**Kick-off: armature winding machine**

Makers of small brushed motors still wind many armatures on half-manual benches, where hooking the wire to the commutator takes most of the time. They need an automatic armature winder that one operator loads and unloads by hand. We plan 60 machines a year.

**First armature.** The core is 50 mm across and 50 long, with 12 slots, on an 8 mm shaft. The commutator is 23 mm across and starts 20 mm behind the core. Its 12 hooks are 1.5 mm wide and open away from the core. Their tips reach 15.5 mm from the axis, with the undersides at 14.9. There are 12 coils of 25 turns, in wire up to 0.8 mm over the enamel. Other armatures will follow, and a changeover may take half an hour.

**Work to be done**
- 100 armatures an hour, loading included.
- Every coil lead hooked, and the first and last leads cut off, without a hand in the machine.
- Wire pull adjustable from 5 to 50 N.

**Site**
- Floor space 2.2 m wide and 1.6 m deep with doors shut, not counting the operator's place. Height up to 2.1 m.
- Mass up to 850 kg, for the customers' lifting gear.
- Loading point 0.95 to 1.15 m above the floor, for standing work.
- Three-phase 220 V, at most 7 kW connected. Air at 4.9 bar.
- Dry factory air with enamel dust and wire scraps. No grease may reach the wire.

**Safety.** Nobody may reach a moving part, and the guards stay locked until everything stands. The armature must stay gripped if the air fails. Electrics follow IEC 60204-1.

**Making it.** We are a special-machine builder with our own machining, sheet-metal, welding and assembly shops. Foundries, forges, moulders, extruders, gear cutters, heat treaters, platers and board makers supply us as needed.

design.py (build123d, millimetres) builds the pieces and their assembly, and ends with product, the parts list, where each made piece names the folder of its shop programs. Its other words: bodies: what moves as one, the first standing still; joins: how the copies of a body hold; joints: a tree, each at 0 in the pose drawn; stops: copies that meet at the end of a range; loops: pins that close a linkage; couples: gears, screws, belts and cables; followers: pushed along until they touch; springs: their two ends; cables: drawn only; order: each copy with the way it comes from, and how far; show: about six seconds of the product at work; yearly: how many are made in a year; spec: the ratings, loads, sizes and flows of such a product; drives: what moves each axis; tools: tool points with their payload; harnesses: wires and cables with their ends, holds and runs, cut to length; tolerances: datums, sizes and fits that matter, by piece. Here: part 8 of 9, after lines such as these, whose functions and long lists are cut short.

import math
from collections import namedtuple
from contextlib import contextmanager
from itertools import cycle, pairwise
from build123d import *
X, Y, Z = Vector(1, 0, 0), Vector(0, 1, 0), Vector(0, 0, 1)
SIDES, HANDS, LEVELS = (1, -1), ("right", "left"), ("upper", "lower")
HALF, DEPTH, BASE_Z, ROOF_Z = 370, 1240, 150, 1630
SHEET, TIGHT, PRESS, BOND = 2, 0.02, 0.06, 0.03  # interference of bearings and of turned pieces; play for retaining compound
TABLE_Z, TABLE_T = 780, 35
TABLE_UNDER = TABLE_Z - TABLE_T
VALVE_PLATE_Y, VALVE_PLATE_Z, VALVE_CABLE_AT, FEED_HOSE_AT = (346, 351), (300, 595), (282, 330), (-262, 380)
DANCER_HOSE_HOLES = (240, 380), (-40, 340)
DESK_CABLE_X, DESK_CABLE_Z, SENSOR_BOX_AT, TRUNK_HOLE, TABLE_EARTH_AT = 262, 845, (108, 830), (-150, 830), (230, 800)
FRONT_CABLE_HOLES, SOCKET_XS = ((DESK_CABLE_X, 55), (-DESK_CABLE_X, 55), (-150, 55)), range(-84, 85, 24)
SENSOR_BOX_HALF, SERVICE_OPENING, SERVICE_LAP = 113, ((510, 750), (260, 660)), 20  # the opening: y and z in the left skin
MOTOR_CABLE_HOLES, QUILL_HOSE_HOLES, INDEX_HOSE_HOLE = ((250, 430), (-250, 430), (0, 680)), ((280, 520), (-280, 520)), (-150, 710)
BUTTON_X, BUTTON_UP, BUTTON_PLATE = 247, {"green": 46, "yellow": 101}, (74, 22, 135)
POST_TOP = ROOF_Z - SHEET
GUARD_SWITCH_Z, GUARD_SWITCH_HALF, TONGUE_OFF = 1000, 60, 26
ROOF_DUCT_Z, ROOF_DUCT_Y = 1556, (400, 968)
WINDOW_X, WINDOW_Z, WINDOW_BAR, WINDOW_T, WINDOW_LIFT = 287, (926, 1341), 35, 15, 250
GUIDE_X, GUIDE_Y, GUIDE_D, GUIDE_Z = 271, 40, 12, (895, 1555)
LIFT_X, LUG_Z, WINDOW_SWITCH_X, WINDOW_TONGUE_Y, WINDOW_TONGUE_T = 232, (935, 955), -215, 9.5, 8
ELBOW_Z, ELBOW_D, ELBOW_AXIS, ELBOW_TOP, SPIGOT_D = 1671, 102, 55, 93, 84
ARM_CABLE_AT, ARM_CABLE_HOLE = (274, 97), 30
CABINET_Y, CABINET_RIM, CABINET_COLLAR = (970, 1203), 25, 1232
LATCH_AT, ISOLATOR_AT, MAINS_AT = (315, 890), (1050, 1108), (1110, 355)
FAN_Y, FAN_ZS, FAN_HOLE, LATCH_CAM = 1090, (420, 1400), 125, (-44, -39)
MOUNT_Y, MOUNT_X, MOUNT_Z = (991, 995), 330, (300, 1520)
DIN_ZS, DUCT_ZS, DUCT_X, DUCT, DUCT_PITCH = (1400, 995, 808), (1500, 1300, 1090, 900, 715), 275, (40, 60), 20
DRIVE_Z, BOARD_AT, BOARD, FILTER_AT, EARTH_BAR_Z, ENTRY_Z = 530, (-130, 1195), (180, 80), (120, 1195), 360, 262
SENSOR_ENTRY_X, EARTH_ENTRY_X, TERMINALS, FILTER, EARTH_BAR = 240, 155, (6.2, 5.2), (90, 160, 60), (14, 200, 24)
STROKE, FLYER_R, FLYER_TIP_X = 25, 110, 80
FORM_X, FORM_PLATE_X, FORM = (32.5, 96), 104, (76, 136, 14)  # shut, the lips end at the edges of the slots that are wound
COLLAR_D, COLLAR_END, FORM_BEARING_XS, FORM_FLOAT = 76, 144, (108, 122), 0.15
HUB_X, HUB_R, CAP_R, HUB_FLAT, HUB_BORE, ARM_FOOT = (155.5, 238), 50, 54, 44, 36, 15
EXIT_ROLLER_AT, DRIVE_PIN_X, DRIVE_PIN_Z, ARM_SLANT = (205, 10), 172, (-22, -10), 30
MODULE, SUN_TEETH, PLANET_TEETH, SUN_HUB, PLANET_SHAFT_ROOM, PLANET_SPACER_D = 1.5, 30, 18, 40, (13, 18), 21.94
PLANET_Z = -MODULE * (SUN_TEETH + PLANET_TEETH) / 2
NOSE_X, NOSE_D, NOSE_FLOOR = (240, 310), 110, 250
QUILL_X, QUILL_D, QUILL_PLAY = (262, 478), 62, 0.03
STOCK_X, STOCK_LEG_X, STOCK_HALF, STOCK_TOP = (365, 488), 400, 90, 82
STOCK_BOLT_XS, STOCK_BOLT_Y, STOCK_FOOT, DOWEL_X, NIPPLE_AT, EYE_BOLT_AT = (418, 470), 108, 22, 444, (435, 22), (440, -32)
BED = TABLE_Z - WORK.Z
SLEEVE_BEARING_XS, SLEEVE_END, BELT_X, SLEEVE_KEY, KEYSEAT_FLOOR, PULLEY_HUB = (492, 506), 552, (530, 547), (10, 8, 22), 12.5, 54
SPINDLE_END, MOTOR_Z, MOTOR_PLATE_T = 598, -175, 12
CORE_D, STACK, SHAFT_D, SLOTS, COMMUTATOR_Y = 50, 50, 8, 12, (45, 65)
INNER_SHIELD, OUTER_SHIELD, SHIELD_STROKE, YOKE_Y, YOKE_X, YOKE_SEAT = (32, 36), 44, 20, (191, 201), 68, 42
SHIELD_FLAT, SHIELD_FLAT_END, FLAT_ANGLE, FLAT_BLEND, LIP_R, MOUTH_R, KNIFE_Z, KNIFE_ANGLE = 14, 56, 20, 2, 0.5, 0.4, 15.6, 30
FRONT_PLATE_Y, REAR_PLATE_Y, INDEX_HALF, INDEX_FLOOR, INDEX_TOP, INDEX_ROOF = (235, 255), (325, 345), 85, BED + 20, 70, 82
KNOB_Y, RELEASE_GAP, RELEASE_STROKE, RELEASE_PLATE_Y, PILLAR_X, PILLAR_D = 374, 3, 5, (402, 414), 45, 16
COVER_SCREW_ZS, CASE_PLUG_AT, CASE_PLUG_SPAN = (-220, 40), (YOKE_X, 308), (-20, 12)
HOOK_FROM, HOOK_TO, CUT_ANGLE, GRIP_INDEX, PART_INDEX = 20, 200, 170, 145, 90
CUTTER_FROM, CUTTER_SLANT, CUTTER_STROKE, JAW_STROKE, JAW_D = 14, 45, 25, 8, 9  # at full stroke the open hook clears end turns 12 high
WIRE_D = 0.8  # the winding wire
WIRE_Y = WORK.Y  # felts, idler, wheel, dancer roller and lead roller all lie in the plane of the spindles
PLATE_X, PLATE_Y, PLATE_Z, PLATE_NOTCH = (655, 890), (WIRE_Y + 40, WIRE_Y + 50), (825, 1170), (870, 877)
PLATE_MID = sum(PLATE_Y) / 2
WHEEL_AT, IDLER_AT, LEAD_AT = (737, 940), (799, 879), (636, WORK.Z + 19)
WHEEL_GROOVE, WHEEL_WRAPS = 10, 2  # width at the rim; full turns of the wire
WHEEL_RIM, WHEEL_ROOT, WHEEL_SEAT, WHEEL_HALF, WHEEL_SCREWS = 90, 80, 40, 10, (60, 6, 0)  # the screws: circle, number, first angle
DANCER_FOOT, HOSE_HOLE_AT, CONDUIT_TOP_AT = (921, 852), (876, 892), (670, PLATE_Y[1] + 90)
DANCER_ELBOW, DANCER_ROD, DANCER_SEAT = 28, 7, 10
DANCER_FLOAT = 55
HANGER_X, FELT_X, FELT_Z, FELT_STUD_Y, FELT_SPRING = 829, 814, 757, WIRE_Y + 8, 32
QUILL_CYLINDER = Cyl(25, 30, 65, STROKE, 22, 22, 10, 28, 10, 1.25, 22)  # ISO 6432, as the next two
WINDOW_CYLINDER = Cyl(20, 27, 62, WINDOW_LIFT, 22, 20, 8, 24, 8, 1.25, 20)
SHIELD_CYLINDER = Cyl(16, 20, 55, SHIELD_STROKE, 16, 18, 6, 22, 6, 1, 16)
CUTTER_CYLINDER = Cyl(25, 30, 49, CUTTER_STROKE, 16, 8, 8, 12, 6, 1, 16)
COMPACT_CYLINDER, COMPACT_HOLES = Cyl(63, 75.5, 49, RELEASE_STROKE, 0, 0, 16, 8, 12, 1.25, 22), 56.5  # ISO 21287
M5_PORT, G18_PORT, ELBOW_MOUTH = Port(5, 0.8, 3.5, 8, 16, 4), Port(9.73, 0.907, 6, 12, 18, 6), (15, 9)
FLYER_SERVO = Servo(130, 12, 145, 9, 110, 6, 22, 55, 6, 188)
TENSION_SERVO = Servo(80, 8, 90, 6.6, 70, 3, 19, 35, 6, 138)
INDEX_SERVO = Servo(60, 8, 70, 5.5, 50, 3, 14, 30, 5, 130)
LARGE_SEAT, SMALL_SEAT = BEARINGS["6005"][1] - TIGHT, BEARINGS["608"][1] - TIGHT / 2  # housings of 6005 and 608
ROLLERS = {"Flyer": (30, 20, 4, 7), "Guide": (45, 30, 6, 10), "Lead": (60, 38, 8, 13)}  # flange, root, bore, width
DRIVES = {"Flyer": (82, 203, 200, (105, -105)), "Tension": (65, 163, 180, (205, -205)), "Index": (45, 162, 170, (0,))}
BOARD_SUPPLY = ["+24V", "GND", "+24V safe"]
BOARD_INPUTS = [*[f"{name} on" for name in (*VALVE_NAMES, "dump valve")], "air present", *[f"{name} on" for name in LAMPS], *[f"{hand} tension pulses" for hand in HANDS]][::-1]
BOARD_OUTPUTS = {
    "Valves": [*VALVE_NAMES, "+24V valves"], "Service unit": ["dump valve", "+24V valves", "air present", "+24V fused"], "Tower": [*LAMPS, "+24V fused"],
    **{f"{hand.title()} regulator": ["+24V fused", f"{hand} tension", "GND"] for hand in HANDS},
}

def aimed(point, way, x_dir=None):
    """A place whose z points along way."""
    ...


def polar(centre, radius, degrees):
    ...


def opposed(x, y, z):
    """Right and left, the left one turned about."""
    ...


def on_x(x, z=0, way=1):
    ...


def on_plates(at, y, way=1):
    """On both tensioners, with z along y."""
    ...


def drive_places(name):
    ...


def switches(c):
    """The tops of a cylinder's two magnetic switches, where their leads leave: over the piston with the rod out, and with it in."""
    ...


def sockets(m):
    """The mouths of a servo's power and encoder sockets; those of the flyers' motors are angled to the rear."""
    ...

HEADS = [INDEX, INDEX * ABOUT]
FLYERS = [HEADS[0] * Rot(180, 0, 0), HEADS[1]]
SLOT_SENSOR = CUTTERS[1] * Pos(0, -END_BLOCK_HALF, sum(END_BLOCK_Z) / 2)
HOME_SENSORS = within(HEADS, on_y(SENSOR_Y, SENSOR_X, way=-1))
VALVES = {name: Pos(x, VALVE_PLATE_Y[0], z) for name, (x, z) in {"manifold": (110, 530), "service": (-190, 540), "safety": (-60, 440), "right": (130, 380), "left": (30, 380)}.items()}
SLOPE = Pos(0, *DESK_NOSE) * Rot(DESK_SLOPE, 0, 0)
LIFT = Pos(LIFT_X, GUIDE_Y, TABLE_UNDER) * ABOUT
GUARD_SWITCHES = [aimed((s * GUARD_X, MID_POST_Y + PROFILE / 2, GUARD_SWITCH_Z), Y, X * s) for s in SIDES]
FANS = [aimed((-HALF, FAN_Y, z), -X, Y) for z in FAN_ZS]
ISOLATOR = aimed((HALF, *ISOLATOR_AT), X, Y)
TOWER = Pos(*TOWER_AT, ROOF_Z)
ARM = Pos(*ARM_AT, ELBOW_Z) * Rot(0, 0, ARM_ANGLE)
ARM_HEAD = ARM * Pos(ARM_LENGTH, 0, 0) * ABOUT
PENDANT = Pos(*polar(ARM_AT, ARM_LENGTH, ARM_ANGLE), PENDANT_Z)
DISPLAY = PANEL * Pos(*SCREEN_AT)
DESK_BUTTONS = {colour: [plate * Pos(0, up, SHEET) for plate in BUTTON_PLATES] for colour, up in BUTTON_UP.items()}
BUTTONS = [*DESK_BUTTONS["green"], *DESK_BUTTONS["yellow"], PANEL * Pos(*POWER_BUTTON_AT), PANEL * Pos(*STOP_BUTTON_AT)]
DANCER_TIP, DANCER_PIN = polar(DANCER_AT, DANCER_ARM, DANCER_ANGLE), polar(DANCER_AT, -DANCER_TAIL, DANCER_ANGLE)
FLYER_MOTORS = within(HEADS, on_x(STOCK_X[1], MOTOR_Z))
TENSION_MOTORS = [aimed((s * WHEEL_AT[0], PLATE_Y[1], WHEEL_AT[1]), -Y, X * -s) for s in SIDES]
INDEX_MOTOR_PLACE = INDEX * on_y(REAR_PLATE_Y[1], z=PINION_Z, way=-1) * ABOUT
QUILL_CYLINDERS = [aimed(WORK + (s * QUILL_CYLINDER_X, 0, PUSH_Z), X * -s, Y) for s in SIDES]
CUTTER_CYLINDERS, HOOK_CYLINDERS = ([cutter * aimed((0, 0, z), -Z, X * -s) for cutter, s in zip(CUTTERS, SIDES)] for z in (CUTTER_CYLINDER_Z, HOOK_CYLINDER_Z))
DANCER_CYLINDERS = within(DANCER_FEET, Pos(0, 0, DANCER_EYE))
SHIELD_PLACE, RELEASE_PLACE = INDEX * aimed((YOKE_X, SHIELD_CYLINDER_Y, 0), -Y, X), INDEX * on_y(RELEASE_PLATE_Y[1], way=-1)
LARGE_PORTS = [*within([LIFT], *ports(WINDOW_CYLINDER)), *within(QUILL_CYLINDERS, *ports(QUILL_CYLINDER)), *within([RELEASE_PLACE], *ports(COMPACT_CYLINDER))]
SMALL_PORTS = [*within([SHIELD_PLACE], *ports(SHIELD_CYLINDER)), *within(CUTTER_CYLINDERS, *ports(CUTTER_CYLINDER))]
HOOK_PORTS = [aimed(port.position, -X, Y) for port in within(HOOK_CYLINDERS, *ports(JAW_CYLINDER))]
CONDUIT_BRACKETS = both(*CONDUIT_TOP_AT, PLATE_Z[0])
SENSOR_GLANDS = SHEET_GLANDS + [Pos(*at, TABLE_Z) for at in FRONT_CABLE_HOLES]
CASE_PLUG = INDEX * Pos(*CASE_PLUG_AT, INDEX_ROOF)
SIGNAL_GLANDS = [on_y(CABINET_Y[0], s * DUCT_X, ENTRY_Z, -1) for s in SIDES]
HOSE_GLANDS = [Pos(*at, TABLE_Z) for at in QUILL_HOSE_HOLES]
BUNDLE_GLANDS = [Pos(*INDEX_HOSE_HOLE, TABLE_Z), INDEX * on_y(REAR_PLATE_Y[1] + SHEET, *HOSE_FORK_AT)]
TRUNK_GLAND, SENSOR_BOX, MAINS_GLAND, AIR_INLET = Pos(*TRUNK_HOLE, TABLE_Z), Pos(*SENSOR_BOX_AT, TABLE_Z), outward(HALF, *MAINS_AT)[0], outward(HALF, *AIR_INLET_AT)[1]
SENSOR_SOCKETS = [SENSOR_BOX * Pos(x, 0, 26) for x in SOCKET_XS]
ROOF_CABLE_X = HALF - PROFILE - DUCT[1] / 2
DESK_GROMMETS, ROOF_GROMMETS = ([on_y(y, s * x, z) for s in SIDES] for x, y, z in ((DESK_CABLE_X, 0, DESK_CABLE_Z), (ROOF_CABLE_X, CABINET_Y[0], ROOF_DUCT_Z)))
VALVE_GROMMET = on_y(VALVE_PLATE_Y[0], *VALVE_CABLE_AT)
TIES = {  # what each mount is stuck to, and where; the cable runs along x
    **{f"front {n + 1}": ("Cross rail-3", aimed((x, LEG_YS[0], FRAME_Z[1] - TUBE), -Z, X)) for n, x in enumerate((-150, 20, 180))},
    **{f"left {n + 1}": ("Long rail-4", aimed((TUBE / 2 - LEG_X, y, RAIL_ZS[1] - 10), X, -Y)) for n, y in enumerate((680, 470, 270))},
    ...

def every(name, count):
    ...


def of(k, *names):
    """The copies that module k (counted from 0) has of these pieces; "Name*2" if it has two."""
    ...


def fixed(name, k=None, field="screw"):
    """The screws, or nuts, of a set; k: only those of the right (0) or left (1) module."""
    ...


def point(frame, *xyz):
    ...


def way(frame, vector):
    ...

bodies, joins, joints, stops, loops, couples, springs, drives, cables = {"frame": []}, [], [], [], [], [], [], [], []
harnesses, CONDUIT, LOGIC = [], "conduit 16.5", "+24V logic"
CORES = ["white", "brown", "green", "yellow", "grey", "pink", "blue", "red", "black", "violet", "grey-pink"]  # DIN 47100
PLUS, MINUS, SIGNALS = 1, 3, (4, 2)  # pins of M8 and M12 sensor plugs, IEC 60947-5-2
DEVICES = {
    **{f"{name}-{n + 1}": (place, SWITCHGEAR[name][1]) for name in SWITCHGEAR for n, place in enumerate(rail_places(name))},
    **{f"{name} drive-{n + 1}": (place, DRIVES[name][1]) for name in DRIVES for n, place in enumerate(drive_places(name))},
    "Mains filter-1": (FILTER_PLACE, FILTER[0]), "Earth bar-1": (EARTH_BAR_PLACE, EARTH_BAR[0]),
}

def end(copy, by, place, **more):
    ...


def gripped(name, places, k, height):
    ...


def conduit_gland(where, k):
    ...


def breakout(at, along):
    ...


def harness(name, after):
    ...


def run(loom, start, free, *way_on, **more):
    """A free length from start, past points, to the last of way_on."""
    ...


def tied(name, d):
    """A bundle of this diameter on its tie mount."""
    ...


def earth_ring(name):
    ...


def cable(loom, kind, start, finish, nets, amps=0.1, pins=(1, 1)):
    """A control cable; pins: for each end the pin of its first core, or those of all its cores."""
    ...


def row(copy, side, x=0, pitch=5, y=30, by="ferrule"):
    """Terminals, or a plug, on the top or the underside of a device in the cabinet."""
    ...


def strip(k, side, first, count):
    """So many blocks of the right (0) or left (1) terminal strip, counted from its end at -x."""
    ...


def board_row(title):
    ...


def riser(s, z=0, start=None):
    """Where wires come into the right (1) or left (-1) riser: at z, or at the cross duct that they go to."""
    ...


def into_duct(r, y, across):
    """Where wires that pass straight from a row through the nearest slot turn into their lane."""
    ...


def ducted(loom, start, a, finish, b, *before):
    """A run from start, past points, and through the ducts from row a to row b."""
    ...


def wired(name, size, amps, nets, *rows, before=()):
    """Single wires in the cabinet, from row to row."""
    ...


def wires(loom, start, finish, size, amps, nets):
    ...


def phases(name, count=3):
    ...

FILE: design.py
def servo_harness(name, kind, k, m, place, section, amps, **more):
    """Power and encoder cable of a servo, with their ends and the cabinet's gland."""
    loom, drive = harness(name, f"@{HANDS[k]} tensioner" if kind == "Tension" else "@cabinet"), drive_places(kind)[k]
    loom["holds"]["cabinet"] = conduit_gland(kind, k)
    plugs = ("M23 6", "M17 8") if m is FLYER_SERVO else ("M12 power 4", "M12 8")
    for socket, at, plug, drive_plug, y, free in zip(("power", "encoder"), sockets(m), plugs, ("pluggable 5.08 4", "D-sub 9"), (85, 135), (326, 344)):
        loom["ends"][socket] = end(f"{kind} motor case-{k + 1}", plug, place * at, fitted_in_place=True, **more)
        run(loom, "cabinet", free - DRIVES[kind][1] // 2, "drive " + socket)
        loom["ends"]["drive " + socket] = end(f"{kind} drive-{k + 1}", drive_plug, drive * aimed((0, y, -DRIVES[kind][1] / 2), -Z), row=list(Y), fitted_in_place=True)
    windings = [[f"{name} {net}", str(n + 1), str(n + 1), colour, amps] for n, (net, colour) in enumerate(zip("UVW", ("brown", "black", "grey")))]
    signals = [[f"{name} {net}", str(n + 1), str(n + 1), colour, 0.2] for n, (net, colour) in enumerate(zip(("5V", "0V", "D+", "D-"), ("red", "black", "blue", "white")))]
    loom["cables"] += [{"kind": f"4x{section} screened cable", "from": "power", "to": "drive power", "cores": [*windings, ["PE", "4", "4", "green-yellow"]]},
                       {"kind": "4x0.25 screened cable", "from": "encoder", "to": "drive encoder", "cores": signals}]
    return loom


def hose(loom, start, finish, d, colour="blue"):
    loom["cables"].append({"kind": f"{colour} PU hose {d}", "d": d, "from": start, "to": finish})


def box_plug(n):
    return end("Sensor box-1", "M12 5", SENSOR_SOCKETS[n], keyed="numbered sleeves", fitted_in_place=True)


def switch_leads(loom, copy, place, c, nets, finish, hold, lengths, *points, pins=(PLUS, *SIGNALS)):
    """The leads of a cylinder's two switches, from a hold past points; pins: their common one at finish, and one for each."""
    for net, top, pin, free in zip(nets, switches(c), pins[1:], lengths):
        loom["ends"][net] = end(copy, "lead", place * top)
        cable(loom, "2x0.14 cable", net, finish, [LOGIC, net], 0.02, (1, (pins[0], pin)))
        run(loom, net, free, *points[::-1], hold)


def cylinder_hoses(loom, name, size, pair, valve, to_fork, last_hold, to_valve, *points):
    """Two hoses: from a pair of fittings past points to the fork, and from the last hold to a valve of the manifold."""
    port, places = {"Large": (G18_PORT, LARGE_PORTS), "Small": (M5_PORT, SMALL_PORTS), "Elbow": (M5_PORT, HOOK_PORTS)}[size]
    mouth = on_x(*ELBOW_MOUTH) if size == "Elbow" else Pos(0, 0, port.length)
    for n, side in enumerate(("front", "rear")):
        loom["ends"][f"{name} {side}"] = end(f"{size} fitting-{2 * pair + n + 1}", "fitting", places[2 * pair + n] * mouth)
        loom["ends"][f"{name} {side} valve"] = end("Valve manifold-1", "fitting", VALVES["manifold"] * Pos(20 * valve, -18 + 11 * n, 30))
        hose(loom, f"{name} {side}", f"{name} {side} valve", port.hose)
        run(loom, f"{name} {side}", to_fork[n], *points, "fork")
        run(loom, last_hold, to_valve[n], f"{name} {side} valve")


for k, hand in enumerate(HANDS):
    s, side = SIDES[k], hand.title()
    loom = servo_harness(f"{side} flyer", "Flyer", k, FLYER_SERVO, FLYER_MOTORS[k], 1.5, 10)
    loom["holds"] |= {"fork": breakout((s * 228, 340, 940), (s * 0.1, 1, -0.3)), "table": conduit_gland("table", k)}
    for socket, free in zip(("power", "encoder"), (118, 152)[::s]):
        run(loom, socket, free, "fork")
    run(loom, "fork", 240, "table", cover="ties")
    run(loom, "table", 865, (s * 200, 520, 420), (s * 110, 760, 275), "cabinet", cover=CONDUIT)

    loom = servo_harness(f"{side} tensioner", "Tension", k, TENSION_SERVO, TENSION_MOTORS[k], 0.75, 4.5, exit=list(-Z))
    loom["holds"] |= {"fork": breakout(point(CONDUIT_BRACKETS[k], 0, 0, 30), -Z), "bracket": conduit_gland("bracket", k), "skin": conduit_gland("skin", k),
                      "plate": gripped("Hose grommet", on_plates(HOSE_HOLE_AT, PLATE_MID), k, 0)}
    loom["ends"] |= {"dancer": end(f"Dancer cylinder-{k + 1}", "fitting", DANCER_CYLINDERS[k] * aimed((DANCER_ELBOW, 0, -DANCER_ELBOW), -Z)),
                     "regulator": end(f"Dancer regulator-{k + 1}", "fitting", VALVES[hand] * aimed((s * 25, -35, -20), X * s))}
    hose(loom, "dancer", "regulator", 6, "black")
    run(loom, "dancer", 196, (s * 925, WIRE_Y - 16, 935), (s * 885, WIRE_Y + 3, 897), "plate")
    run(loom, "plate", 255, (s * 780, PLATE_Y[1] + 55, 880), "fork")
    run(loom, "power", 77, "fork")
    run(loom, "encoder", 90, "fork")
    run(loom, "fork", 42, "bracket", cover="ties")
    run(loom, "bracket", 555, (s * 665, 385, 660), (s * 628, 408, 566), (s * 544, 434, 503), "skin", cover=CONDUIT)
    run(loom, "skin", (390, 540)[k], *[(DANCER_HOSE_HOLES[k][0], y, DANCER_HOSE_HOLES[k][1]) for y in (400, 335)], "regulator")
    run(loom, "skin", 665, (s * 285, 560, 470), (s * 225, 780, 290), "cabinet", cover=CONDUIT)

    loom = harness(f"{side} wire sensor", f"@{hand} tensioner")
    loom["holds"] |= {"skin": gripped("Sensor gland", SENSOR_GLANDS, k, 8), "cabinet": gripped("Sensor gland", SENSOR_GLANDS, k + 2, 8)}
    loom["ends"]["sensor"] = end(f"Wire sensor-{k + 1}", "lead", aimed((s * (FELT_X + 7), WIRE_Y + 5, FELT_Z - 25), (-s, 0.5, -1)))
    loom["cables"].append({"kind": "3x0.25 cable", "d": 4, "from": "sensor", "to": "terminals",
                           "cores": [[LOGIC, "1", "1", "brown", 0.1], ["GND", "2", "2", "blue", 0.1], [f"{hand} wire break", "3", "3", "black", 0.1]]})
    run(loom, "sensor", 500, (s * 738, 330, 660), (s * 630, 370, 650), "skin")
    run(loom, "skin", 715, (s * 300, 600, 560), (s * 245, 820, 320), "cabinet")
    ducted(loom, "cabinet", riser(s, MOUNT_Z[0]), "terminals", strip(1, -1, 41 - 4 * k, 3), (s * SENSOR_ENTRY_X, 1035, ENTRY_Z))

    loom = harness(f"{side} head sensors", "Tie bar-2")
    loom["ends"] |= {"home plug": box_plug((6, 1)[k]), "quill plug": box_plug((7, 0)[k]), "home": end(f"Home sensor-{k + 1}", "lead", HOME_SENSORS[k] * Pos(0, 0, 28))}
    loom["holds"] |= {"table": tied(f"{hand} table", 7), "head": tied(f"{hand} head", 3.5), "post": tied(f"{hand} post 3", 6), "fork": breakout((s * 312, 560, TABLE_Z + 12), -Y)}
    cable(loom, "3x0.14 robot cable", "home", "home plug", [LOGIC, "GND", f"{hand} flyer home"], 0.02, (1, (PLUS, MINUS, SIGNALS[0])))
    switch_leads(loom, f"Quill cylinder-{k + 1}", QUILL_CYLINDERS[k], QUILL_CYLINDER, [f"{hand} form open", f"{hand} form shut"], "quill plug", "post", (415, 440), (s * 322, 380, 1060), (s * 450, 320, 1140))
    for plug, free in zip(("home plug", "quill plug"), ((330, 315), (520, 495))[k]):
        run(loom, plug, free, "table")
    loom["runs"] += [{"via": ["table", 42, "fork"], "cover": "ties"}, ["fork", (415, 92)[k], "head"], ["fork", 225, "post"]]
    run(loom, "head", 350, point(HEADS[k], 290, -135, -150), point(HEADS[k], 250, -135, -30), "home")

    loom = harness(f"{side} quill hoses", "Tie bar-2")
    loom["holds"] |= {"table": gripped("Hose gland", HOSE_GLANDS, k, 10), "fork": breakout((s * 450, 335, 1110), (-s, 0.3, -0.7)), "below": breakout((*QUILL_HOSE_HOLES[k], TABLE_UNDER - 5), -Z)}
    cylinder_hoses(loom, "quill", "Large", k + 1, (3, -4)[k], (91, 150), "below", ((330, 320), (470, 465))[k])
    run(loom, "table", 51, "below", cover="ties")
    run(loom, "fork", 460, (s * 300, 420, 990), "table", cover="ties")

loom = servo_harness("Index", "Index", 0, INDEX_SERVO, INDEX_MOTOR_PLACE, 0.75, 2.6)
loom["holds"] |= {"fork": breakout((*MOTOR_CABLE_HOLES[2], TABLE_Z + 25), -Z), "table": conduit_gland("table", 2)}
run(loom, "power", 97, "fork")
run(loom, "encoder", 105, "fork")
run(loom, "fork", 72, "table", cover="ties")
run(loom, "table", 670, (0, 740, 340), "cabinet", cover=CONDUIT)

loom = harness("Window hoses", "Large fitting-1")
loom["holds"]["fork"] = breakout((170, 150, 620), Y)
cylinder_hoses(loom, "window", "Large", 0, 4, (205, 245), "fork", (225, 230))

loom = harness("Indexing head hoses", "@indexing head")
loom["holds"] |= {"table": gripped("Bundle gland", BUNDLE_GLANDS, 0, 18), "bracket": gripped("Bundle gland", BUNDLE_GLANDS, 1, 18),
                  "fork": breakout(point(BUNDLE_GLANDS[1], 0, 0, -20), Y), "valves": breakout((60, 440, 690), (0.3, -1, -0.2))}
cylinder_hoses(loom, "release", "Large", 3, -3, (395, 405), "valves", (185, 180), (-70, 640, 1160), (-160, 530, 1100))
cylinder_hoses(loom, "shield", "Small", 0, -2, (530, 535), "valves", (195, 180), (115, 520, 1140), (-90, 500, 1150))
cylinder_hoses(loom, "upper cutter", "Small", 1, -1, (320, 330), "valves", (195, 190))
cylinder_hoses(loom, "lower cutter", "Small", 2, 0, (270, 248), "valves", (200, 195))
cylinder_hoses(loom, "upper hook", "Elbow", 0, 1, (310, 305), "valves", (210, 208))
cylinder_hoses(loom, "lower hook", "Elbow", 1, 2, (280, 268), "valves", (220, 215))
run(loom, "fork", 38, "bracket", cover="ties")
run(loom, "bracket", 260, "table", cover="ties")
run(loom, "table", 415, "valves", cover="ties")

STROKE_ENDS = {name: [f"{name} forward", f"{name} back"] for name in ("upper cutter", "lower cutter", "shield")}
loom = harness("Indexing head switches", "@indexing head")
loom["holds"] |= {"plugs": breakout((100, 770, 970), (0, -1, 1)), "top": tied("index", 10), "fork": breakout(point(TIES["index"][1], 35, 0, 14), -Y), **{name: tied(name, 3.5) for name in ("slot 1", "slot 2")}}
loom["ends"] |= {"shield": end("Case plug-1", "M8 3", CASE_PLUG * Pos(0, 0, CASE_PLUG_SPAN[1])), "collet": end("Release cylinder-1", "lead", RELEASE_PLACE * aimed((0, COMPACT_CYLINDER.outside / 2, -20), Y)),
                 "slot": end("Slot sensor-1", "lead", SLOT_SENSOR * aimed((-10, -34, 0), -X))}
for n, free in enumerate((150, 150, 150, 155)):
    loom["ends"][f"plug {n + 1}"] = box_plug(n + 2)
    run(loom, f"plug {n + 1}", free, "plugs")
run(loom, "plugs", 335, (90, 680, 1120), "top", cover="ties")
run(loom, "top", 36, "fork", cover="ties")
switch_leads(loom, "Cutter cylinder-1", CUTTER_CYLINDERS[0], CUTTER_CYLINDER, STROKE_ENDS["upper cutter"], "plug 1", "fork", (155, 145), (55, 470, 1185))
switch_leads(loom, "Cutter cylinder-2", CUTTER_CYLINDERS[1], CUTTER_CYLINDER, STROKE_ENDS["lower cutter"], "plug 2", "fork", (415, 410), (100, 470, 1100), (95, 460, 919))
cable(loom, "3x0.14 cable", "shield", "plug 3", [LOGIC, *STROKE_ENDS["shield"]], 0.02, (1, (PLUS, *SIGNALS)))
cable(loom, "2x0.14 cable", "collet", "plug 4", [LOGIC, "collet open"], 0.02, (1, (PLUS, SIGNALS[1])))
cable(loom, "3x0.14 cable", "slot", "plug 4", [LOGIC, "GND", "slot seen"], 0.04, (1, (PLUS, MINUS, SIGNALS[0])))
run(loom, "fork", 190, (55, 490, 1190), (66, 528, 1212), "shield")
run(loom, "fork", 400, (105, 510, 1130), (105, 640, 1080), "collet")
loom["runs"].append(["slot", 200, "slot 1", 201, "slot 2", 200, "plug 4"])

loom = harness("Shield switches", "Case plug-1")
loom["ends"]["plug"] = end("Case plug-1", "solder", CASE_PLUG * aimed((0, 0, CASE_PLUG_SPAN[0]), -Z), row=list(X), pitch=3)
switch_leads(loom, "Shield cylinder-1", SHIELD_PLACE, SHIELD_CYLINDER, STROKE_ENDS["shield"], "plug", "plug", (64, 53), pins=(1, 2, 3))

for name, d, free, (start, a), *points, (finish, b) in (
    ("Feed hose", 8, 665, ("Air inlet-1", AIR_INLET * aimed((0, 0, -20), -Z)), (-290, 700, 390), (FEED_HOSE_AT[0], VALVE_PLATE_Y[0], FEED_HOSE_AT[1]), ("Service unit-1", VALVES["service"] * aimed((-62, -45, -22), -Z))),
    ("Manifold hose", 8, 122, ("Service unit-1", VALVES["service"] * aimed((75, -30, 0), X)), ("Valve manifold-1", VALVES["manifold"] * aimed((-107, -13, 0), -X))),
    ("Safety valve hose", 8, 108, ("Service unit-1", VALVES["service"] * aimed((35, -50, -22), -Z)), ("Safety valve-1", VALVES["safety"] * aimed((-24, -50, 15), -X))),
    ("Guarded air hose", 8, 79, ("Safety valve-1", VALVES["safety"] * aimed((24, -13, 10), X)), ("Valve manifold-1", VALVES["manifold"] * aimed((-98, -13, -30), -Z))),
    *[(f"{hand.title()} regulator hose", 6, 66, ("Valve manifold-1", aimed((VALVES[hand].position.X, VALVE_PLATE_Y[0] - 13, VALVES["manifold"].position.Z - 30), -Z)),
       (f"Dancer regulator-{k + 1}", VALVES[hand] * Pos(0, -20, 55))) for k, hand in enumerate(HANDS)],
):
    loom = harness(name, fixed("regulators")[-1])
    loom["ends"] |= {"in": end(start, "fitting", a), "out": end(finish, "fitting", b)}
    hose(loom, "in", "out", d)
    run(loom, "in", free, *points, "out")

# Mains and earth
ISOLATOR_ENDS = [end("Isolator-1", "ferrule", ISOLATOR * aimed((0, 32 * side, -30), Y * side), row=list(Y), pitch=15) for side in (-1, 1)]
loom = harness("Mains lead", fixed("isolator")[-1])
loom["ends"] |= {"supply": {"by": "open", "at": point(MAINS_GLAND, 0, 0, 44), "out": list(-X)}, "isolator": ISOLATOR_ENDS[0], "bar": row("Earth bar-1", 1, 90, y=14).end,
                 "jacket": {"by": "strip", "at": point(MAINS_GLAND, 0, 0, -22), "along": list(-X)}}
loom["holds"] |= {"gland": gripped("Mains gland", [MAINS_GLAND], 0, 14), **{name: tied(name, 9) for name in TIES if "mains" in name}}
loom["cables"].append({"kind": "4x4 cable", "d": 14, "from": "supply", "to": "jacket",
                       "cores": [*[[net, str(n + 1), str(n + 1), colour, 16] for n, (net, colour) in enumerate(zip(phases("mains"), ("brown", "black", "grey")))], ["PE", "4", "4", "green-yellow"]]})
wires(loom, "jacket", "isolator", "4 mm2 black", 16, phases("mains"))
loom["wires"].append(["PE", "jacket.4", "bar.1", "4 mm2 green-yellow"])
loom["runs"].append(["supply", 30, "gland", 36, "jacket", 300, [315, 1100, 385], [350, 1055, 520], "mains 1", 201, "mains 2", 181, "mains 3", 98, "isolator"])
run(loom, "jacket", 0, (240, 1075, 375), (160, 1020, 395), "bar", dressed=True)

loom = harness("Cabinet earth", fixed("isolator")[-1])
loom["ends"] |= {"bar": row("Earth bar-1", -1, 70, y=14).end, "stud": earth_ring("cabinet")}
wires(loom, "bar", "stud", "4 mm2", 0, ["PE"])
run(loom, "bar", 0, (70, 1009, 200), (320, 1030, 200), (320, 1030, 285), "stud", dressed=True)

loom = harness("Door earth", fixed("hinges on cabinet")[-1])
loom["ends"] |= {"cabinet": earth_ring("hinge side"), "door": earth_ring("door")}
loom["wires"] = [["PE", "cabinet.1", "door.1", "4 mm2 flex green-yellow"]]
run(loom, "cabinet", 310, (-335, 1170, 660), (-290, 1195, 700), "door")

loom = harness("Base earth", "@cabinet")
loom["ends"] |= {"bar": row("Earth bar-1", -1, 90, y=14).end, "frame": earth_ring("frame"),
                 "table": end(fixed("table earth")[0], "ring M6", aimed((*TABLE_EARTH_AT, TABLE_UNDER), -X), row=list(-Z))}
loom["holds"]["cabinet"] = gripped("Sensor gland", SENSOR_GLANDS, 4, 8)
for pair in pairwise(loom["ends"]):
    wires(loom, *pair, "4 mm2", 0, ["PE"])
loom["runs"].append(["bar", 165, [EARTH_ENTRY_X, 1015, 315], "cabinet", 115, "frame", 640, "table"])

wired("Switched mains", "4 mm2 black", 16, phases("switched"), riser(1, 1200, ISOLATOR_ENDS[1]), row("Main breaker-1", 1, 0, 18), before=[(HALF - 30, ISOLATOR_AT[0], 1200)])
wired("Protected mains", "4 mm2 black", 16, phases("protected"), row("Main breaker-1", -1, 0, 18), row("Mains filter-1", 1, -50, 10))
wired("Filtered mains", "4 mm2 black", 16, phases("filtered"), row("Mains filter-1", -1, -50, 10), row("Contactor-1", 1, 0, 14, 22))
wired("Control feed", "2.5 mm2 black", 2, phases("filtered", 2), row("Contactor-1", 1, -7, 14, 40), *[row(copy, 1, 0, 18) for copy in every("Control breaker", 2)])
wired("Contactor link", "4 mm2 black", 16, phases("linked"), *[row(copy, -1, 0, 14) for copy in every("Contactor", 2)])
wired("Breaker feed", "4 mm2 black", 16, phases("safe"), row("Contactor-2", 1, 0, 14), *[row(copy, 1, 0, 18) for copy in every("Breaker", 3)[::-1]])
wired("Supply feed", "1 mm2 red", 1, phases("supply", 2), row("Control breaker-1", -1, 0, 18), row("Power supply-1", -1, 0, 7.5))
wired("Drive electronics", "1 mm2 red", 1, phases("electronics", 2), row("Control breaker-2", -1, 0, 18), strip(0, 1, 3, 2))
wired("Strip earth", "4 mm2", 0, ["PE"], riser(1, 400, row("Earth bar-1", 1, 50, y=14).end), strip(0, -1, 35, 1), before=[(50, 1009, 400)])
wired("Filter earth", "4 mm2", 0, ["PE"], strip(0, 1, 35, 1), row("Mains filter-1", -1, 70))
wired("Supply earth", "1 mm2", 0, ["PE"], row("Mains filter-1", 1, 74), row("Power supply-1", -1, 20))
AXES = {"Tension drive-2": ("Left tension", None, 2.5), "Flyer drive-2": ("Left flyer", 2, 8), "Index drive-1": ("Index", 3, 2), "Flyer drive-1": ("Right flyer", 1, 8), "Tension drive-1": ("Right tension", None, 2.5)}
UNDER_SLOT = {drive: -((DEVICES[drive][0].position.X + DUCT_PITCH / 2) % DUCT_PITCH) for drive in AXES}
for n, (drive, (name, breaker, amps)) in enumerate(AXES.items()):
    if breaker:
        wired(f"{name} breaker", "2.5 mm2 black", 9, phases(f"breaker {breaker}"), row(f"Breaker-{breaker}", -1, 0, 18), strip(0, 1, 7 * n, 3))
    slot = UNDER_SLOT[drive]
    nets = [*phases(f"breaker {breaker}", 3 * bool(breaker)), *phases("electronics", 2), "PE"]
    loom = wired(f"{name} feed", "2.5 mm2 black", amps, nets, strip(0, -1, 7 * n + 6 - len(nets), len(nets)), row(drive, 1, slot, 4.5, 28))
    for wire in loom["wires"][-3:-1]:
        wire[3:] = "1 mm2 red", 0.2
    loom = harness(f"{name} {'pulses' if breaker else 'torque'}", fixed("isolator")[-1])
    command = ("step", "direction") if breaker else ("torque reference", "analogue 0 V")
    cable(loom, "6x0.14 screened cable", "controller", "drive", [LOGIC, "GND", *[f"{name} {net}" for net in (*command, "enable", "ready")]], 0.02)
    ducted(loom, "controller", row("Controller-1", 1, 20 * n - 40, 3.2, 40), "drive", row(drive, 1, slot + DUCT_PITCH, 3.2, 45))
for k, hand in enumerate(HANDS):
    wired(f"{hand.title()} DC link", "2.5 mm2 black", 2.5, [f"{hand} link P", f"{hand} link N"], *[row(drive, 1, UNDER_SLOT[drive], 5, 14) for drive in of(k, "Flyer drive", "Tension drive")])

wired("Torque off", "0.5 mm2 blue", 0.1, ["torque on A", "torque on B"], row("Safety relay-1", -1, 39), *[row(drive, 1, UNDER_SLOT[drive] + DUCT_PITCH, 3.5, 14) for drive in reversed(AXES)])

# 24 V in the cabinet
DESK = [f"{hand} {colour} button" for hand in HANDS for colour in BUTTON_UP]
WINDOW_ENDS, WINDOW_LOCK = ["window open", "window down"], ["+24V", "GND", "window locked A", "window locked B", "window release"]
SENSED = [f"{hand} {name}" for hand in HANDS for name in ("flyer home", "form open", "form shut")] + [net for nets in STROKE_ENDS.values() for net in nets] + ["collet open", "slot seen"]
wired("24 V supply", "1 mm2 blue", 4, ["+24V supply", "GND"], row("Power supply-1", 1, 0, 7.5), row("Circuit protector-1", 1))
wired("24 V feed", "1 mm2 blue", 2, ["+24V", LOGIC, "GND"], row("Circuit protector-1", -1), strip(1, 1, 33, 3))
wired("Controller inputs", "0.5 mm2 blue", 0.01, [*DESK, *WINDOW_ENDS], strip(1, 1, 4, 6), row("Controller-1", 1, -70, 5, 18))
wired("Sensor inputs", "0.5 mm2 blue", 1.5, [LOGIC, "GND", *SENSED], strip(1, 1, 17, 16), row("Controller-1", 1, -20, 3.5, 18))
for k, hand in enumerate(HANDS):
    wired(f"{hand.title()} wire input", "0.5 mm2 blue", 0.01, [f"{hand} wire break"], strip(1, 1, 43 - 4 * k, 1), row("Controller-1", 1, 22 - 5 * k, 5, 18))
wired("Safety inputs", "0.5 mm2 blue", 1.5, WINDOW_LOCK, strip(1, 1, 12, 5), row("Safety relay-1", 1, -30, 5, 18))
wired("Safety signal", "0.5 mm2 blue", 0.01, ["guards shut", "power on", "unlock request"], row("Safety relay-1", 1, -5, 5, 18), row("Controller-1", 1, 40, 5, 18))
for k in (0, 1):
    wired(f"Contactor coil {k + 1}", "0.5 mm2 blue", 0.25, [f"coil {k + 1}", "GND", "+24V", f"contactor {k + 1} open"], row("Safety relay-1", -1, 22 * k), row(f"Contactor-{k + 1}", 1, 0, 10, 57))
wired("Board supply", "0.5 mm2 blue", 0.75, BOARD_SUPPLY, row("Safety relay-1", -1, -25), board_row("Supply"))
wired("Board inputs", "0.25 mm2 blue", 0.01, BOARD_INPUTS, row("Controller-1", -1, 0, 5), board_row("Controller"))
wired("Fan lead", "0.5 mm2 blue", 0.2, ["+24V", "GND"], riser(-1, 520, end("Filter fan-1", "lead", FANS[0] * aimed((-40, -FAN_HOLE / 2 + 0.5, -35), -Y))), strip(1, -1, 0, 2), before=[(35 - HALF, 1045, 520)])

# Valves, service unit and regulators
loom = harness("Air set", "@cabinet")
loom["holds"] |= {"cabinet": gripped("Signal gland", SIGNAL_GLANDS, 0, 12), "plate": gripped("Valve grommet", [VALVE_GROMMET], 0, 1.5), **{name: tied(name, 14) for name in ("right 1", "right 2")},
                  "fork": breakout(point(VALVE_GROMMET, 0, 0, -30), -Y), "board": breakout((-20, MOUNT_Y[1] + 22, DUCT_ZS[2]), -X)}
for title, kind, copy, plug, place, free in (
    ("Valves", "10x0.25", "Valve manifold-1", "D-sub 15", VALVES["manifold"] * aimed((107, -13, 0), X), 235),
    ("Service unit", "4x0.25", "Service unit-1", "M12 4", VALVES["service"] * aimed((55, -30, -22), -Z), 310),
    *[(f"{hand.title()} regulator", "3x0.25 screened", f"Dancer regulator-{k + 1}", "M12 4", VALVES[hand] * aimed((0, -55, 30), -Y), (235, 325)[k]) for k, hand in enumerate(HANDS)],
):
    terminals = board_row(title)
    loom["ends"] |= {title + " terminals": terminals.end, title: end(copy, plug, place, fitted_in_place=True, row=list(Z if "D-sub" in plug else X))}
    cable(loom, kind + " cable", title + " terminals", title, BOARD_OUTPUTS[title], 0.4)
    run(loom, "board", 0, into_duct(terminals, 22, 0), title + " terminals", dressed=True, **{"in": "Cross duct-3"})
    run(loom, "valve plate" if title == "Service unit" else "fork", free, title)
loom["holds"]["valve plate"] = tied("valve plate", 8)
loom["ends"]["safety valve"] = end("Safety valve-1", "M12 5", VALVES["safety"] * aimed((0, -35, -40), -Z), fitted_in_place=True)
cable(loom, "5x0.14 cable", "relay", "safety valve", ["+24V", "guarded air on A", "GND", "guarded air on B", "guarded air off"], 0.1)
run(loom, "valve plate", 175, "safety valve")
ducted(loom, "cabinet", riser(1, MOUNT_Z[0]), "relay", row("Safety relay-1", 1, -DUCT_PITCH, 3.5, 42))
run(loom, "cabinet", 0, *[(DUCT_X, MOUNT_Y[1] + 32, z) for z in (ENTRY_Z, DUCT_ZS[2])], "board", dressed=True, **{"in": "Riser duct-1"})
loom["runs"] += [{"via": ["cabinet", 240, "right 1", 201, "right 2", 222, "plate", 31.5, "fork"], "cover": "ties"}, ["fork", 215, "valve plate"]]

# Desk buttons, window and sensor box
loom = harness("Inputs", "@cabinet")
loom["holds"] |= {"cabinet": gripped("Signal gland", SIGNAL_GLANDS, 1, 12), "trunk": gripped("Trunk gland", [TRUNK_GLAND], 0, 10), "window gland": gripped("Sensor gland", SENSOR_GLANDS, 7, 8),
                  **{f"left {n}": tied(f"left {n}", 11) for n in (1, 2, 3)}, **{f"front {n}": tied(f"front {n}", 7) for n in (1, 2, 3)},
                  "rear fork": breakout((-285, 770, 660), (0, -1, 0.5)), "left fork": breakout((-240, 125, 650), X), "right fork": breakout((215, 105, 655), X)}
ducted(loom, "cabinet", riser(-1, MOUNT_Z[0]), "terminals", strip(1, -1, 3, 30))
loom["ends"] |= {"box": end("Sensor box-1", "M23 19", SENSOR_BOX * aimed((-SENSOR_BOX_HALF - 20, 0, 18), -X), exit=list(Z), fitted_in_place=True), "window switch": end("Window switch-1", "M12 5", aimed((WINDOW_SWITCH_X + 13, GUIDE_Y - 10, TABLE_Z + 120), X), exit=list(-Z), fitted_in_place=True)}
for k, hand in enumerate(HANDS):
    s = SIDES[k]
    loom["holds"] |= {f"{hand} gland": gripped("Sensor gland", SENSOR_GLANDS, 5 + k, 8), f"{hand} desk": gripped("Desk grommet", DESK_GROMMETS, k, 1)}
    loom["ends"][f"{hand} jacket"] = {"by": "strip", "at": point(DESK_GROMMETS[k], 0, 0, -6), "along": list(-Y)}
    nets = [LOGIC, *DESK[2 * k : 2 * k + 2]]
    cable(loom, "3x0.14 cable", f"{hand} jacket", "terminals", nets, 0.01, (1, 1 + 3 * k))
    loom["runs"].append([f"{hand} fork", 190, [s * DESK_CABLE_X, FRONT_CABLE_HOLES[k][1], 690], f"{hand} gland", 90, f"{hand} desk", 7, f"{hand} jacket"])
    for n, colour in enumerate(BUTTON_UP):
        button = f"{hand} {colour}"
        loom["ends"][button] = end(f"Button body-{2 * n + k + 1}", "screw", DESK_BUTTONS[colour][k] * aimed((-11 * s, 0, -26), X * -s), row=list(way(SLOPE, Y)), pitch=4, fitted_in_place=True)
        loom.setdefault("wires", []).extend([[nets[pin], f"{hand} jacket.{pin + 1}", f"{button}.{bool(pin) + 1}", f"0.14 mm2 {CORES[pin]}", 0.01] for pin in (0, n + 1)])
        run(loom, f"{hand} jacket", 110, button)
switch_leads(loom, "Window cylinder-1", LIFT, WINDOW_CYLINDER, WINDOW_ENDS, "terminals", "right fork", (110, 235), pins=(7, 8, 9))
cable(loom, "5x0.14 cable", "window switch", "terminals", WINDOW_LOCK, 0.3, ((PLUS, MINUS, *SIGNALS, 5), 10))
cable(loom, "16x0.14 cable", "box", "terminals", [LOGIC, "GND", *SENSED], 0.2, (1, 15))
loom["runs"].append({"via": ["cabinet", 490, "rear fork", 103, "left 1", 211, "left 2", 201, "left 3", 172, "left fork", 97, "front 1", 171, "front 2", 161, "front 3", 37, "right fork"], "cover": "ties"})
loom["runs"] += [["rear fork", 260, [*TRUNK_HOLE, 700], "trunk", 135, "box"], ["left fork", 240, [*FRONT_CABLE_HOLES[2], 690], "window gland", 120, "window switch"]]

# Over the roof ducts: guard switches, tower and pendant
def overhead(s, across):
    """The way through a roof duct to the top of its riser."""
    return [(s * ROOF_CABLE_X + across, y, ROOF_DUCT_Z) for y in (ROOF_DUCT_Y[0] - 35, MOUNT_Y[1] + 28)]


for k, hand in enumerate(HANDS):
    loom, posts = harness(f"{hand.title()} guard switch", "@cabinet"), [f"{hand} post {n}" for n in (2, 1)]
    loom["ends"]["switch"] = end(f"Guard switch-{k + 1}", "lead", aimed(point(GUARD_SWITCHES[k], -8, 0, 9), Z) * Pos(0, 0, GUARD_SWITCH_HALF))
    loom["holds"] |= {name: tied(name, 5.2) for name in posts}
    cable(loom, "5x0.25 cable", "switch", "relay", ["+24V", "GND", f"{hand} door locked A", f"{hand} door locked B", "doors release"], 0.3)
    loom["runs"].append(["switch", 100, posts[0], 261, posts[1]])
    ducted(loom, posts[1], riser(SIDES[k]), "relay", row("Safety relay-1", 1, DUCT_PITCH * (1 - k), 3.5, 42), (SIDES[k] * ROOF_CABLE_X, ROOF_DUCT_Y[0] - 35, ROOF_DUCT_Z - 70), *overhead(SIDES[k], 7 * SIDES[k]))

loom = harness("Signal tower", "@cabinet")
loom["ends"]["tower"] = end("Tower base-1", "lead", TOWER * aimed((0, 0, 30), -Z))
loom["holds"] |= {name: tied(name, 4.8) for name in ("left roof 1", "left roof 2")}
cable(loom, "4x0.25 cable", "tower", "board", BOARD_OUTPUTS["Tower"], 0.15)
loom["runs"].append(["tower", 130, "left roof 2", 101, "left roof 1"])
ducted(loom, "left roof 1", riser(-1, MOUNT_Z[1] - 30), "board", board_row("Tower"), *overhead(-1, 4))

loom = harness("Pendant", "Button nut-6")
loom["holds"] |= {"pendant": tied("pendant", 11), "fork": breakout(point(PENDANT, 130, 15, -45), way(PENDANT, Vector(1, 0, -1))), "cabinet": breakout((ROOF_CABLE_X - 4, CABINET_Y[0] - 12, ROOF_DUCT_Z), Y),
                  **{name: tied(name, 11) for name in ("right roof 1", "right roof 2")}}
loom["holds"]["fork"]["body"] = "pendant"
loom["ends"] |= {"panel": end("Touch panel-1", "pluggable 3.81 4", DISPLAY * aimed((60, -50, -45), -Z), row=list(way(DISPLAY, X)), exit=list(Z)), "stud": earth_ring("pendant"),
                 **{name: end(copy, "screw", place * aimed((0, 0, -32), -Z), row=list(X), pitch=4) for name, copy, place in (("power", "Button body-5", BUTTONS[4]), ("stop", "Stop button body-1", BUTTONS[5]))}}
cable(loom, "4x0.25 screened robot cable", "panel", "controller", [LOGIC, "GND", "RS-485 A", "RS-485 B"], 0.9)
cable(loom, "4x0.25 robot cable", "stop", "relay", ["stop feed A", "stop A", "stop feed B", "stop B"], 0.02)
cable(loom, "2x0.25 robot cable", "power", "relay", ["+24V", "power button"], 0.02, (1, 5))
loom["wires"] = [["PE", "stud.1", "earth.1", "1.5 mm2 flex green-yellow"]]
for name, free in zip(loom["ends"], (145, 295, 280, 285)):
    run(loom, name, free, "fork")
run(loom, "fork", 73, "pendant", cover="ties")
run(loom, "pendant", 625, point(PENDANT, 0, 0, 0), point(ARM_HEAD, 40, 0, ELBOW_AXIS), point(ARM, 30, 0, ELBOW_AXIS), (*ARM_CABLE_AT, ROOF_Z), (ARM_CABLE_AT[0] + 6, ARM_CABLE_AT[1] + 33, POST_TOP - 25), "right roof 2", cover="braid")
run(loom, "right roof 2", 101, "right roof 1", cover="braid")
run(loom, "right roof 1", 690, overhead(1, -4)[0], "cabinet", **{"in": "Roof duct-1"})
for name, terminals in (("controller", row("Controller-1", 1, 60, 3.2, 18)), ("relay", row("Safety relay-1", 1, 25, 5, 18)), ("earth", strip(0, 1, 33, 1))):
    ducted(loom, "cabinet", riser(1, MOUNT_Z[1] - 20 if name == "earth" else 0), name, terminals, overhead(1, -4)[1])


# ---------------------------------------------------------------- winding wire, from drums that stand apart
def round_roller(body, frame, centre, lead, radius, *angles):
    """Points of the wire on a roller about y; lead: how far it moves across in a turn."""
    hand = math.copysign(90, angles[-1] - angles[0])
    spots = [(polar(centre, radius + WIRE_D / 2, a), polar((0, 0), 1, a + hand), lead * (a - (angles[0] + angles[-1]) / 2) / 360) for a in angles]
    return [[body, point(frame, x, y, z), list(way(frame, Vector(u, 0, w)))] for (x, z), (u, w), y in spots]


for k, hand in enumerate(HANDS):
    plane, flyer = opposed(0, WIRE_Y, 0)[k], f"{hand} flyer"
    guide, lead, small = (ROLLERS[kind][1] / 2 for kind in ("Guide", "Lead", "Flyer"))
    outside = [["frame", point(plane, FELT_X, 0, FELT_Z - 40), list(Z)], *round_roller("frame", plane, IDLER_AT, 0, guide, 0, 50, 95),
               *round_roller("frame", plane, WHEEL_AT, WIRE_D + 0.2, WHEEL_ROOT / 2, *range(275, 168 - 360 * WHEEL_WRAPS, -55)), *round_roller(f"{hand} dancer", plane, DANCER_TIP, 0, guide, -12, 70, 156),
               *round_roller("frame", plane, LEAD_AT, 0, lead, -24, -90), [f"{hand} quill", point(HEADS[k], SPINDLE_END, 0, 0), list(X * -SIDES[k])]]
    inside = [[flyer, *outside[-1][1:]], *round_roller(flyer, FLYERS[k], EXIT_ROLLER_AT, 0, small, 270, 224), *round_roller(flyer, FLYERS[k], (FLYER_TIP_X, FLYER_R), 0, small, 44, 100, 155),
              [flyer, point(FLYERS[k], 22, 0, 12), list(way(FLYERS[k], Vector(-0.42, 0, -0.91)))]]
    cables += [{"d": WIRE_D, "finish": "copper", "through": points} for points in (outside, inside)]


# ---------------------------------------------------------------- one winding cycle
def paired(value, *names):
    return {f"{hand} {name}": value for hand in HANDS for name in names}


def winding(turns, degrees):
    """Both flyers after so many turns and degrees, with the wheels and rollers that their wire has run over."""
    wire, (guide, lead, small) = (turns + degrees / 360) * 2 * (CORE_D + STACK), (ROLLERS[kind][1] for kind in ("Guide", "Lead", "Flyer"))
    roots = {"tension wheel": WHEEL_ROOT, "idler": guide, "dancer roller": guide, "lead roller": lead, "exit roller": small, "tip roller": small}
    return paired(360 * turns + degrees, "flyer") | {f"{hand} {name}": round(math.degrees(2 * wire / root)) for hand in HANDS for name, root in roots.items()}


def cutting(value, name):
    return {f"{level} {name}": value for level in LEVELS}


def tang(number, degrees):
    """The index that brings a tang, counted upward from that at the right flat, so far above the flyers' axis."""
    return {"index": FLAT_ANGLE + number * 360 / SLOTS - degrees}


show = [
    # load
    {"move": {"window": WINDOW_LIFT, "release": RELEASE_STROKE}, "seconds": 0.7},
    {"move": {"window": 0, "release": 0}, "seconds": 0.7},
    # hook the first leads
    {"move": {**paired(STROKE, "quill"), **cutting(CUTTER_STROKE, "cutter"), **cutting(JAW_STROKE, "hook"), **winding(0, CUT_ANGLE), "shield": SHIELD_STROKE, **tang(-1, FLAT_ANGLE)}, "seconds": 0.4},
    {"move": winding(0, -HOOK_FROM), "seconds": 0.3},
    {"move": {"shield": 0, "index": 0}, "seconds": 0.15},
    # wind, and part the first leads' tails
    {"move": {**winding(3, HOOK_FROM), **paired(DANCER_FLOAT, "dancer")}, "seconds": 1.3, "steady": True},
    {"move": {**tang(-1, PART_INDEX), **paired(15, "dancer")}, "seconds": 0.25},
    {"move": {"shield": SHIELD_STROKE}, "seconds": 0.15},
    {"move": cutting(0, "cutter"), "seconds": 0.2},
    {"move": {**cutting(0, "hook"), **tang(0, FLAT_ANGLE)}, "seconds": 0.2},
    # hook, index and wind
    {"move": winding(3, HOOK_TO), "seconds": 0.3},
    {"move": {"shield": 0, **tang(1, FLAT_ANGLE)}, "seconds": 0.2},
    {"move": {**winding(6, HOOK_FROM), **paired(DANCER_FLOAT, "dancer")}, "seconds": 1.1, "steady": True},
    # hook the last leads, grip and part them
    {"move": {"shield": SHIELD_STROKE, **paired(15, "dancer")}, "seconds": 0.25},
    {"move": winding(6, CUT_ANGLE), "seconds": 0.3},
    {"move": {"shield": 0, **cutting(CUTTER_STROKE, "cutter")}, "seconds": 0.2},
    {"move": tang(1, GRIP_INDEX), "seconds": 0.2},
    {"move": cutting(JAW_STROKE, "hook"), "seconds": 0.15},
    {"move": {"shield": SHIELD_STROKE, **tang(1, PART_INDEX)}, "seconds": 0.15},
    {"move": {**cutting(0, "cutter"), **paired(0, "quill", "dancer")}, "seconds": 0.25},
    {"move": {"window": WINDOW_LIFT}, "seconds": 0.6},
]


# ---------------------------------------------------------------- closer sizes
def fit(at, d, size, **more):
    return {"at": list(at), "d": d, "size": size, "ra": 0.8, **more}


def drawing(datums, *features):
    return {"general": "ISO 2768-mK", "datums": [list(at) for at in datums], "features": list(features)}


QUILL_SEATS = [(QUILL_X[0] + 6, 0, 0), (QUILL_X[1] - 6, 0, 0)]
INDEX_SEATS = [(0, FRONT_PLATE_Y[0] + 6, 0), (0, REAR_PLATE_Y[1] - 6, 0)]
QUILL_WAY, SLEEVE_SEAT = (sum(STOCK_X) / 2, 0, 0), (SLEEVE_BEARING_XS[1], 0, 0)
SUN_SEAT, NOSE_SEAT, COLLAR_SEAT = (0, 0, -4), (NOSE_FLOOR + 4, 0, 0), (COLLAR_END - 4, 0, 0)
tolerances = {
    "Headstock": drawing([(DOWEL_X, STOCK_HALF, BED), QUILL_WAY], fit(QUILL_WAY, QUILL_D, "H6", position=0.05)),
    "Quill": drawing([(QUILL_X[1], 27, 0), QUILL_SEATS[1]], fit(QUILL_WAY, QUILL_D - QUILL_PLAY, "js5", ra=0.4), *[fit(at, LARGE_SEAT, "H6", position=0.015) for at in QUILL_SEATS]),
    "Flyer spindle": drawing([(QUILL_X[0], 14, 0), QUILL_SEATS[0]], fit((FORM_BEARING_XS[1], 0, 0), 20, "js5", position=0.02), *[fit(at, 25, "js5", position=0.02) for at in QUILL_SEATS]),
    "Flyer cap": drawing([(HUB_X[1], HUB_BORE, -HUB_BORE / 2)], fit((HUB_X[0] + 3, 0, PLANET_Z), SMALL_SEAT, "JS7", position=0.04)),
    "Drive housing": drawing([(STOCK_X[1], 48, 0), SLEEVE_SEAT], fit(SLEEVE_SEAT, 62, "H7")),
    "Drive sleeve": drawing([(SLEEVE_BEARING_XS[0], 19, 0), SLEEVE_SEAT], fit(SLEEVE_SEAT, 35, "js5")),
    **{f"Index {side} plate": drawing([(INDEX_HALF - 5, at[1], INDEX_FLOOR), at], fit(at, LARGE_SEAT, "H6", position=0.04)) for side, at in zip(("front", "rear"), INDEX_SEATS)},
    "Index spindle": drawing([(14, FRONT_PLATE_Y[0], 0), INDEX_SEATS[0]], *[fit(at, 25, "js5", position=0.015) for at in INDEX_SEATS]),
    "Sun gear": drawing([(18, 0, -8), SUN_SEAT], fit(SUN_SEAT, SUN_HUB + PRESS, "js7", ra=1.6)),
    "Quill nose": drawing([(QUILL_X[0], 25, 0), NOSE_SEAT], fit(NOSE_SEAT, SUN_HUB, "H7", ra=1.6)),
    "Form collar": drawing([(FORM_PLATE_X, 31, 0), COLLAR_SEAT], fit(COLLAR_SEAT, SUN_HUB, "H7", ra=1.6)),
    "together": [["Headstock", "Table"], ["Index base", "Table"], ["Index base", "Index front plate"], ["Index base", "Index rear plate"]],
}
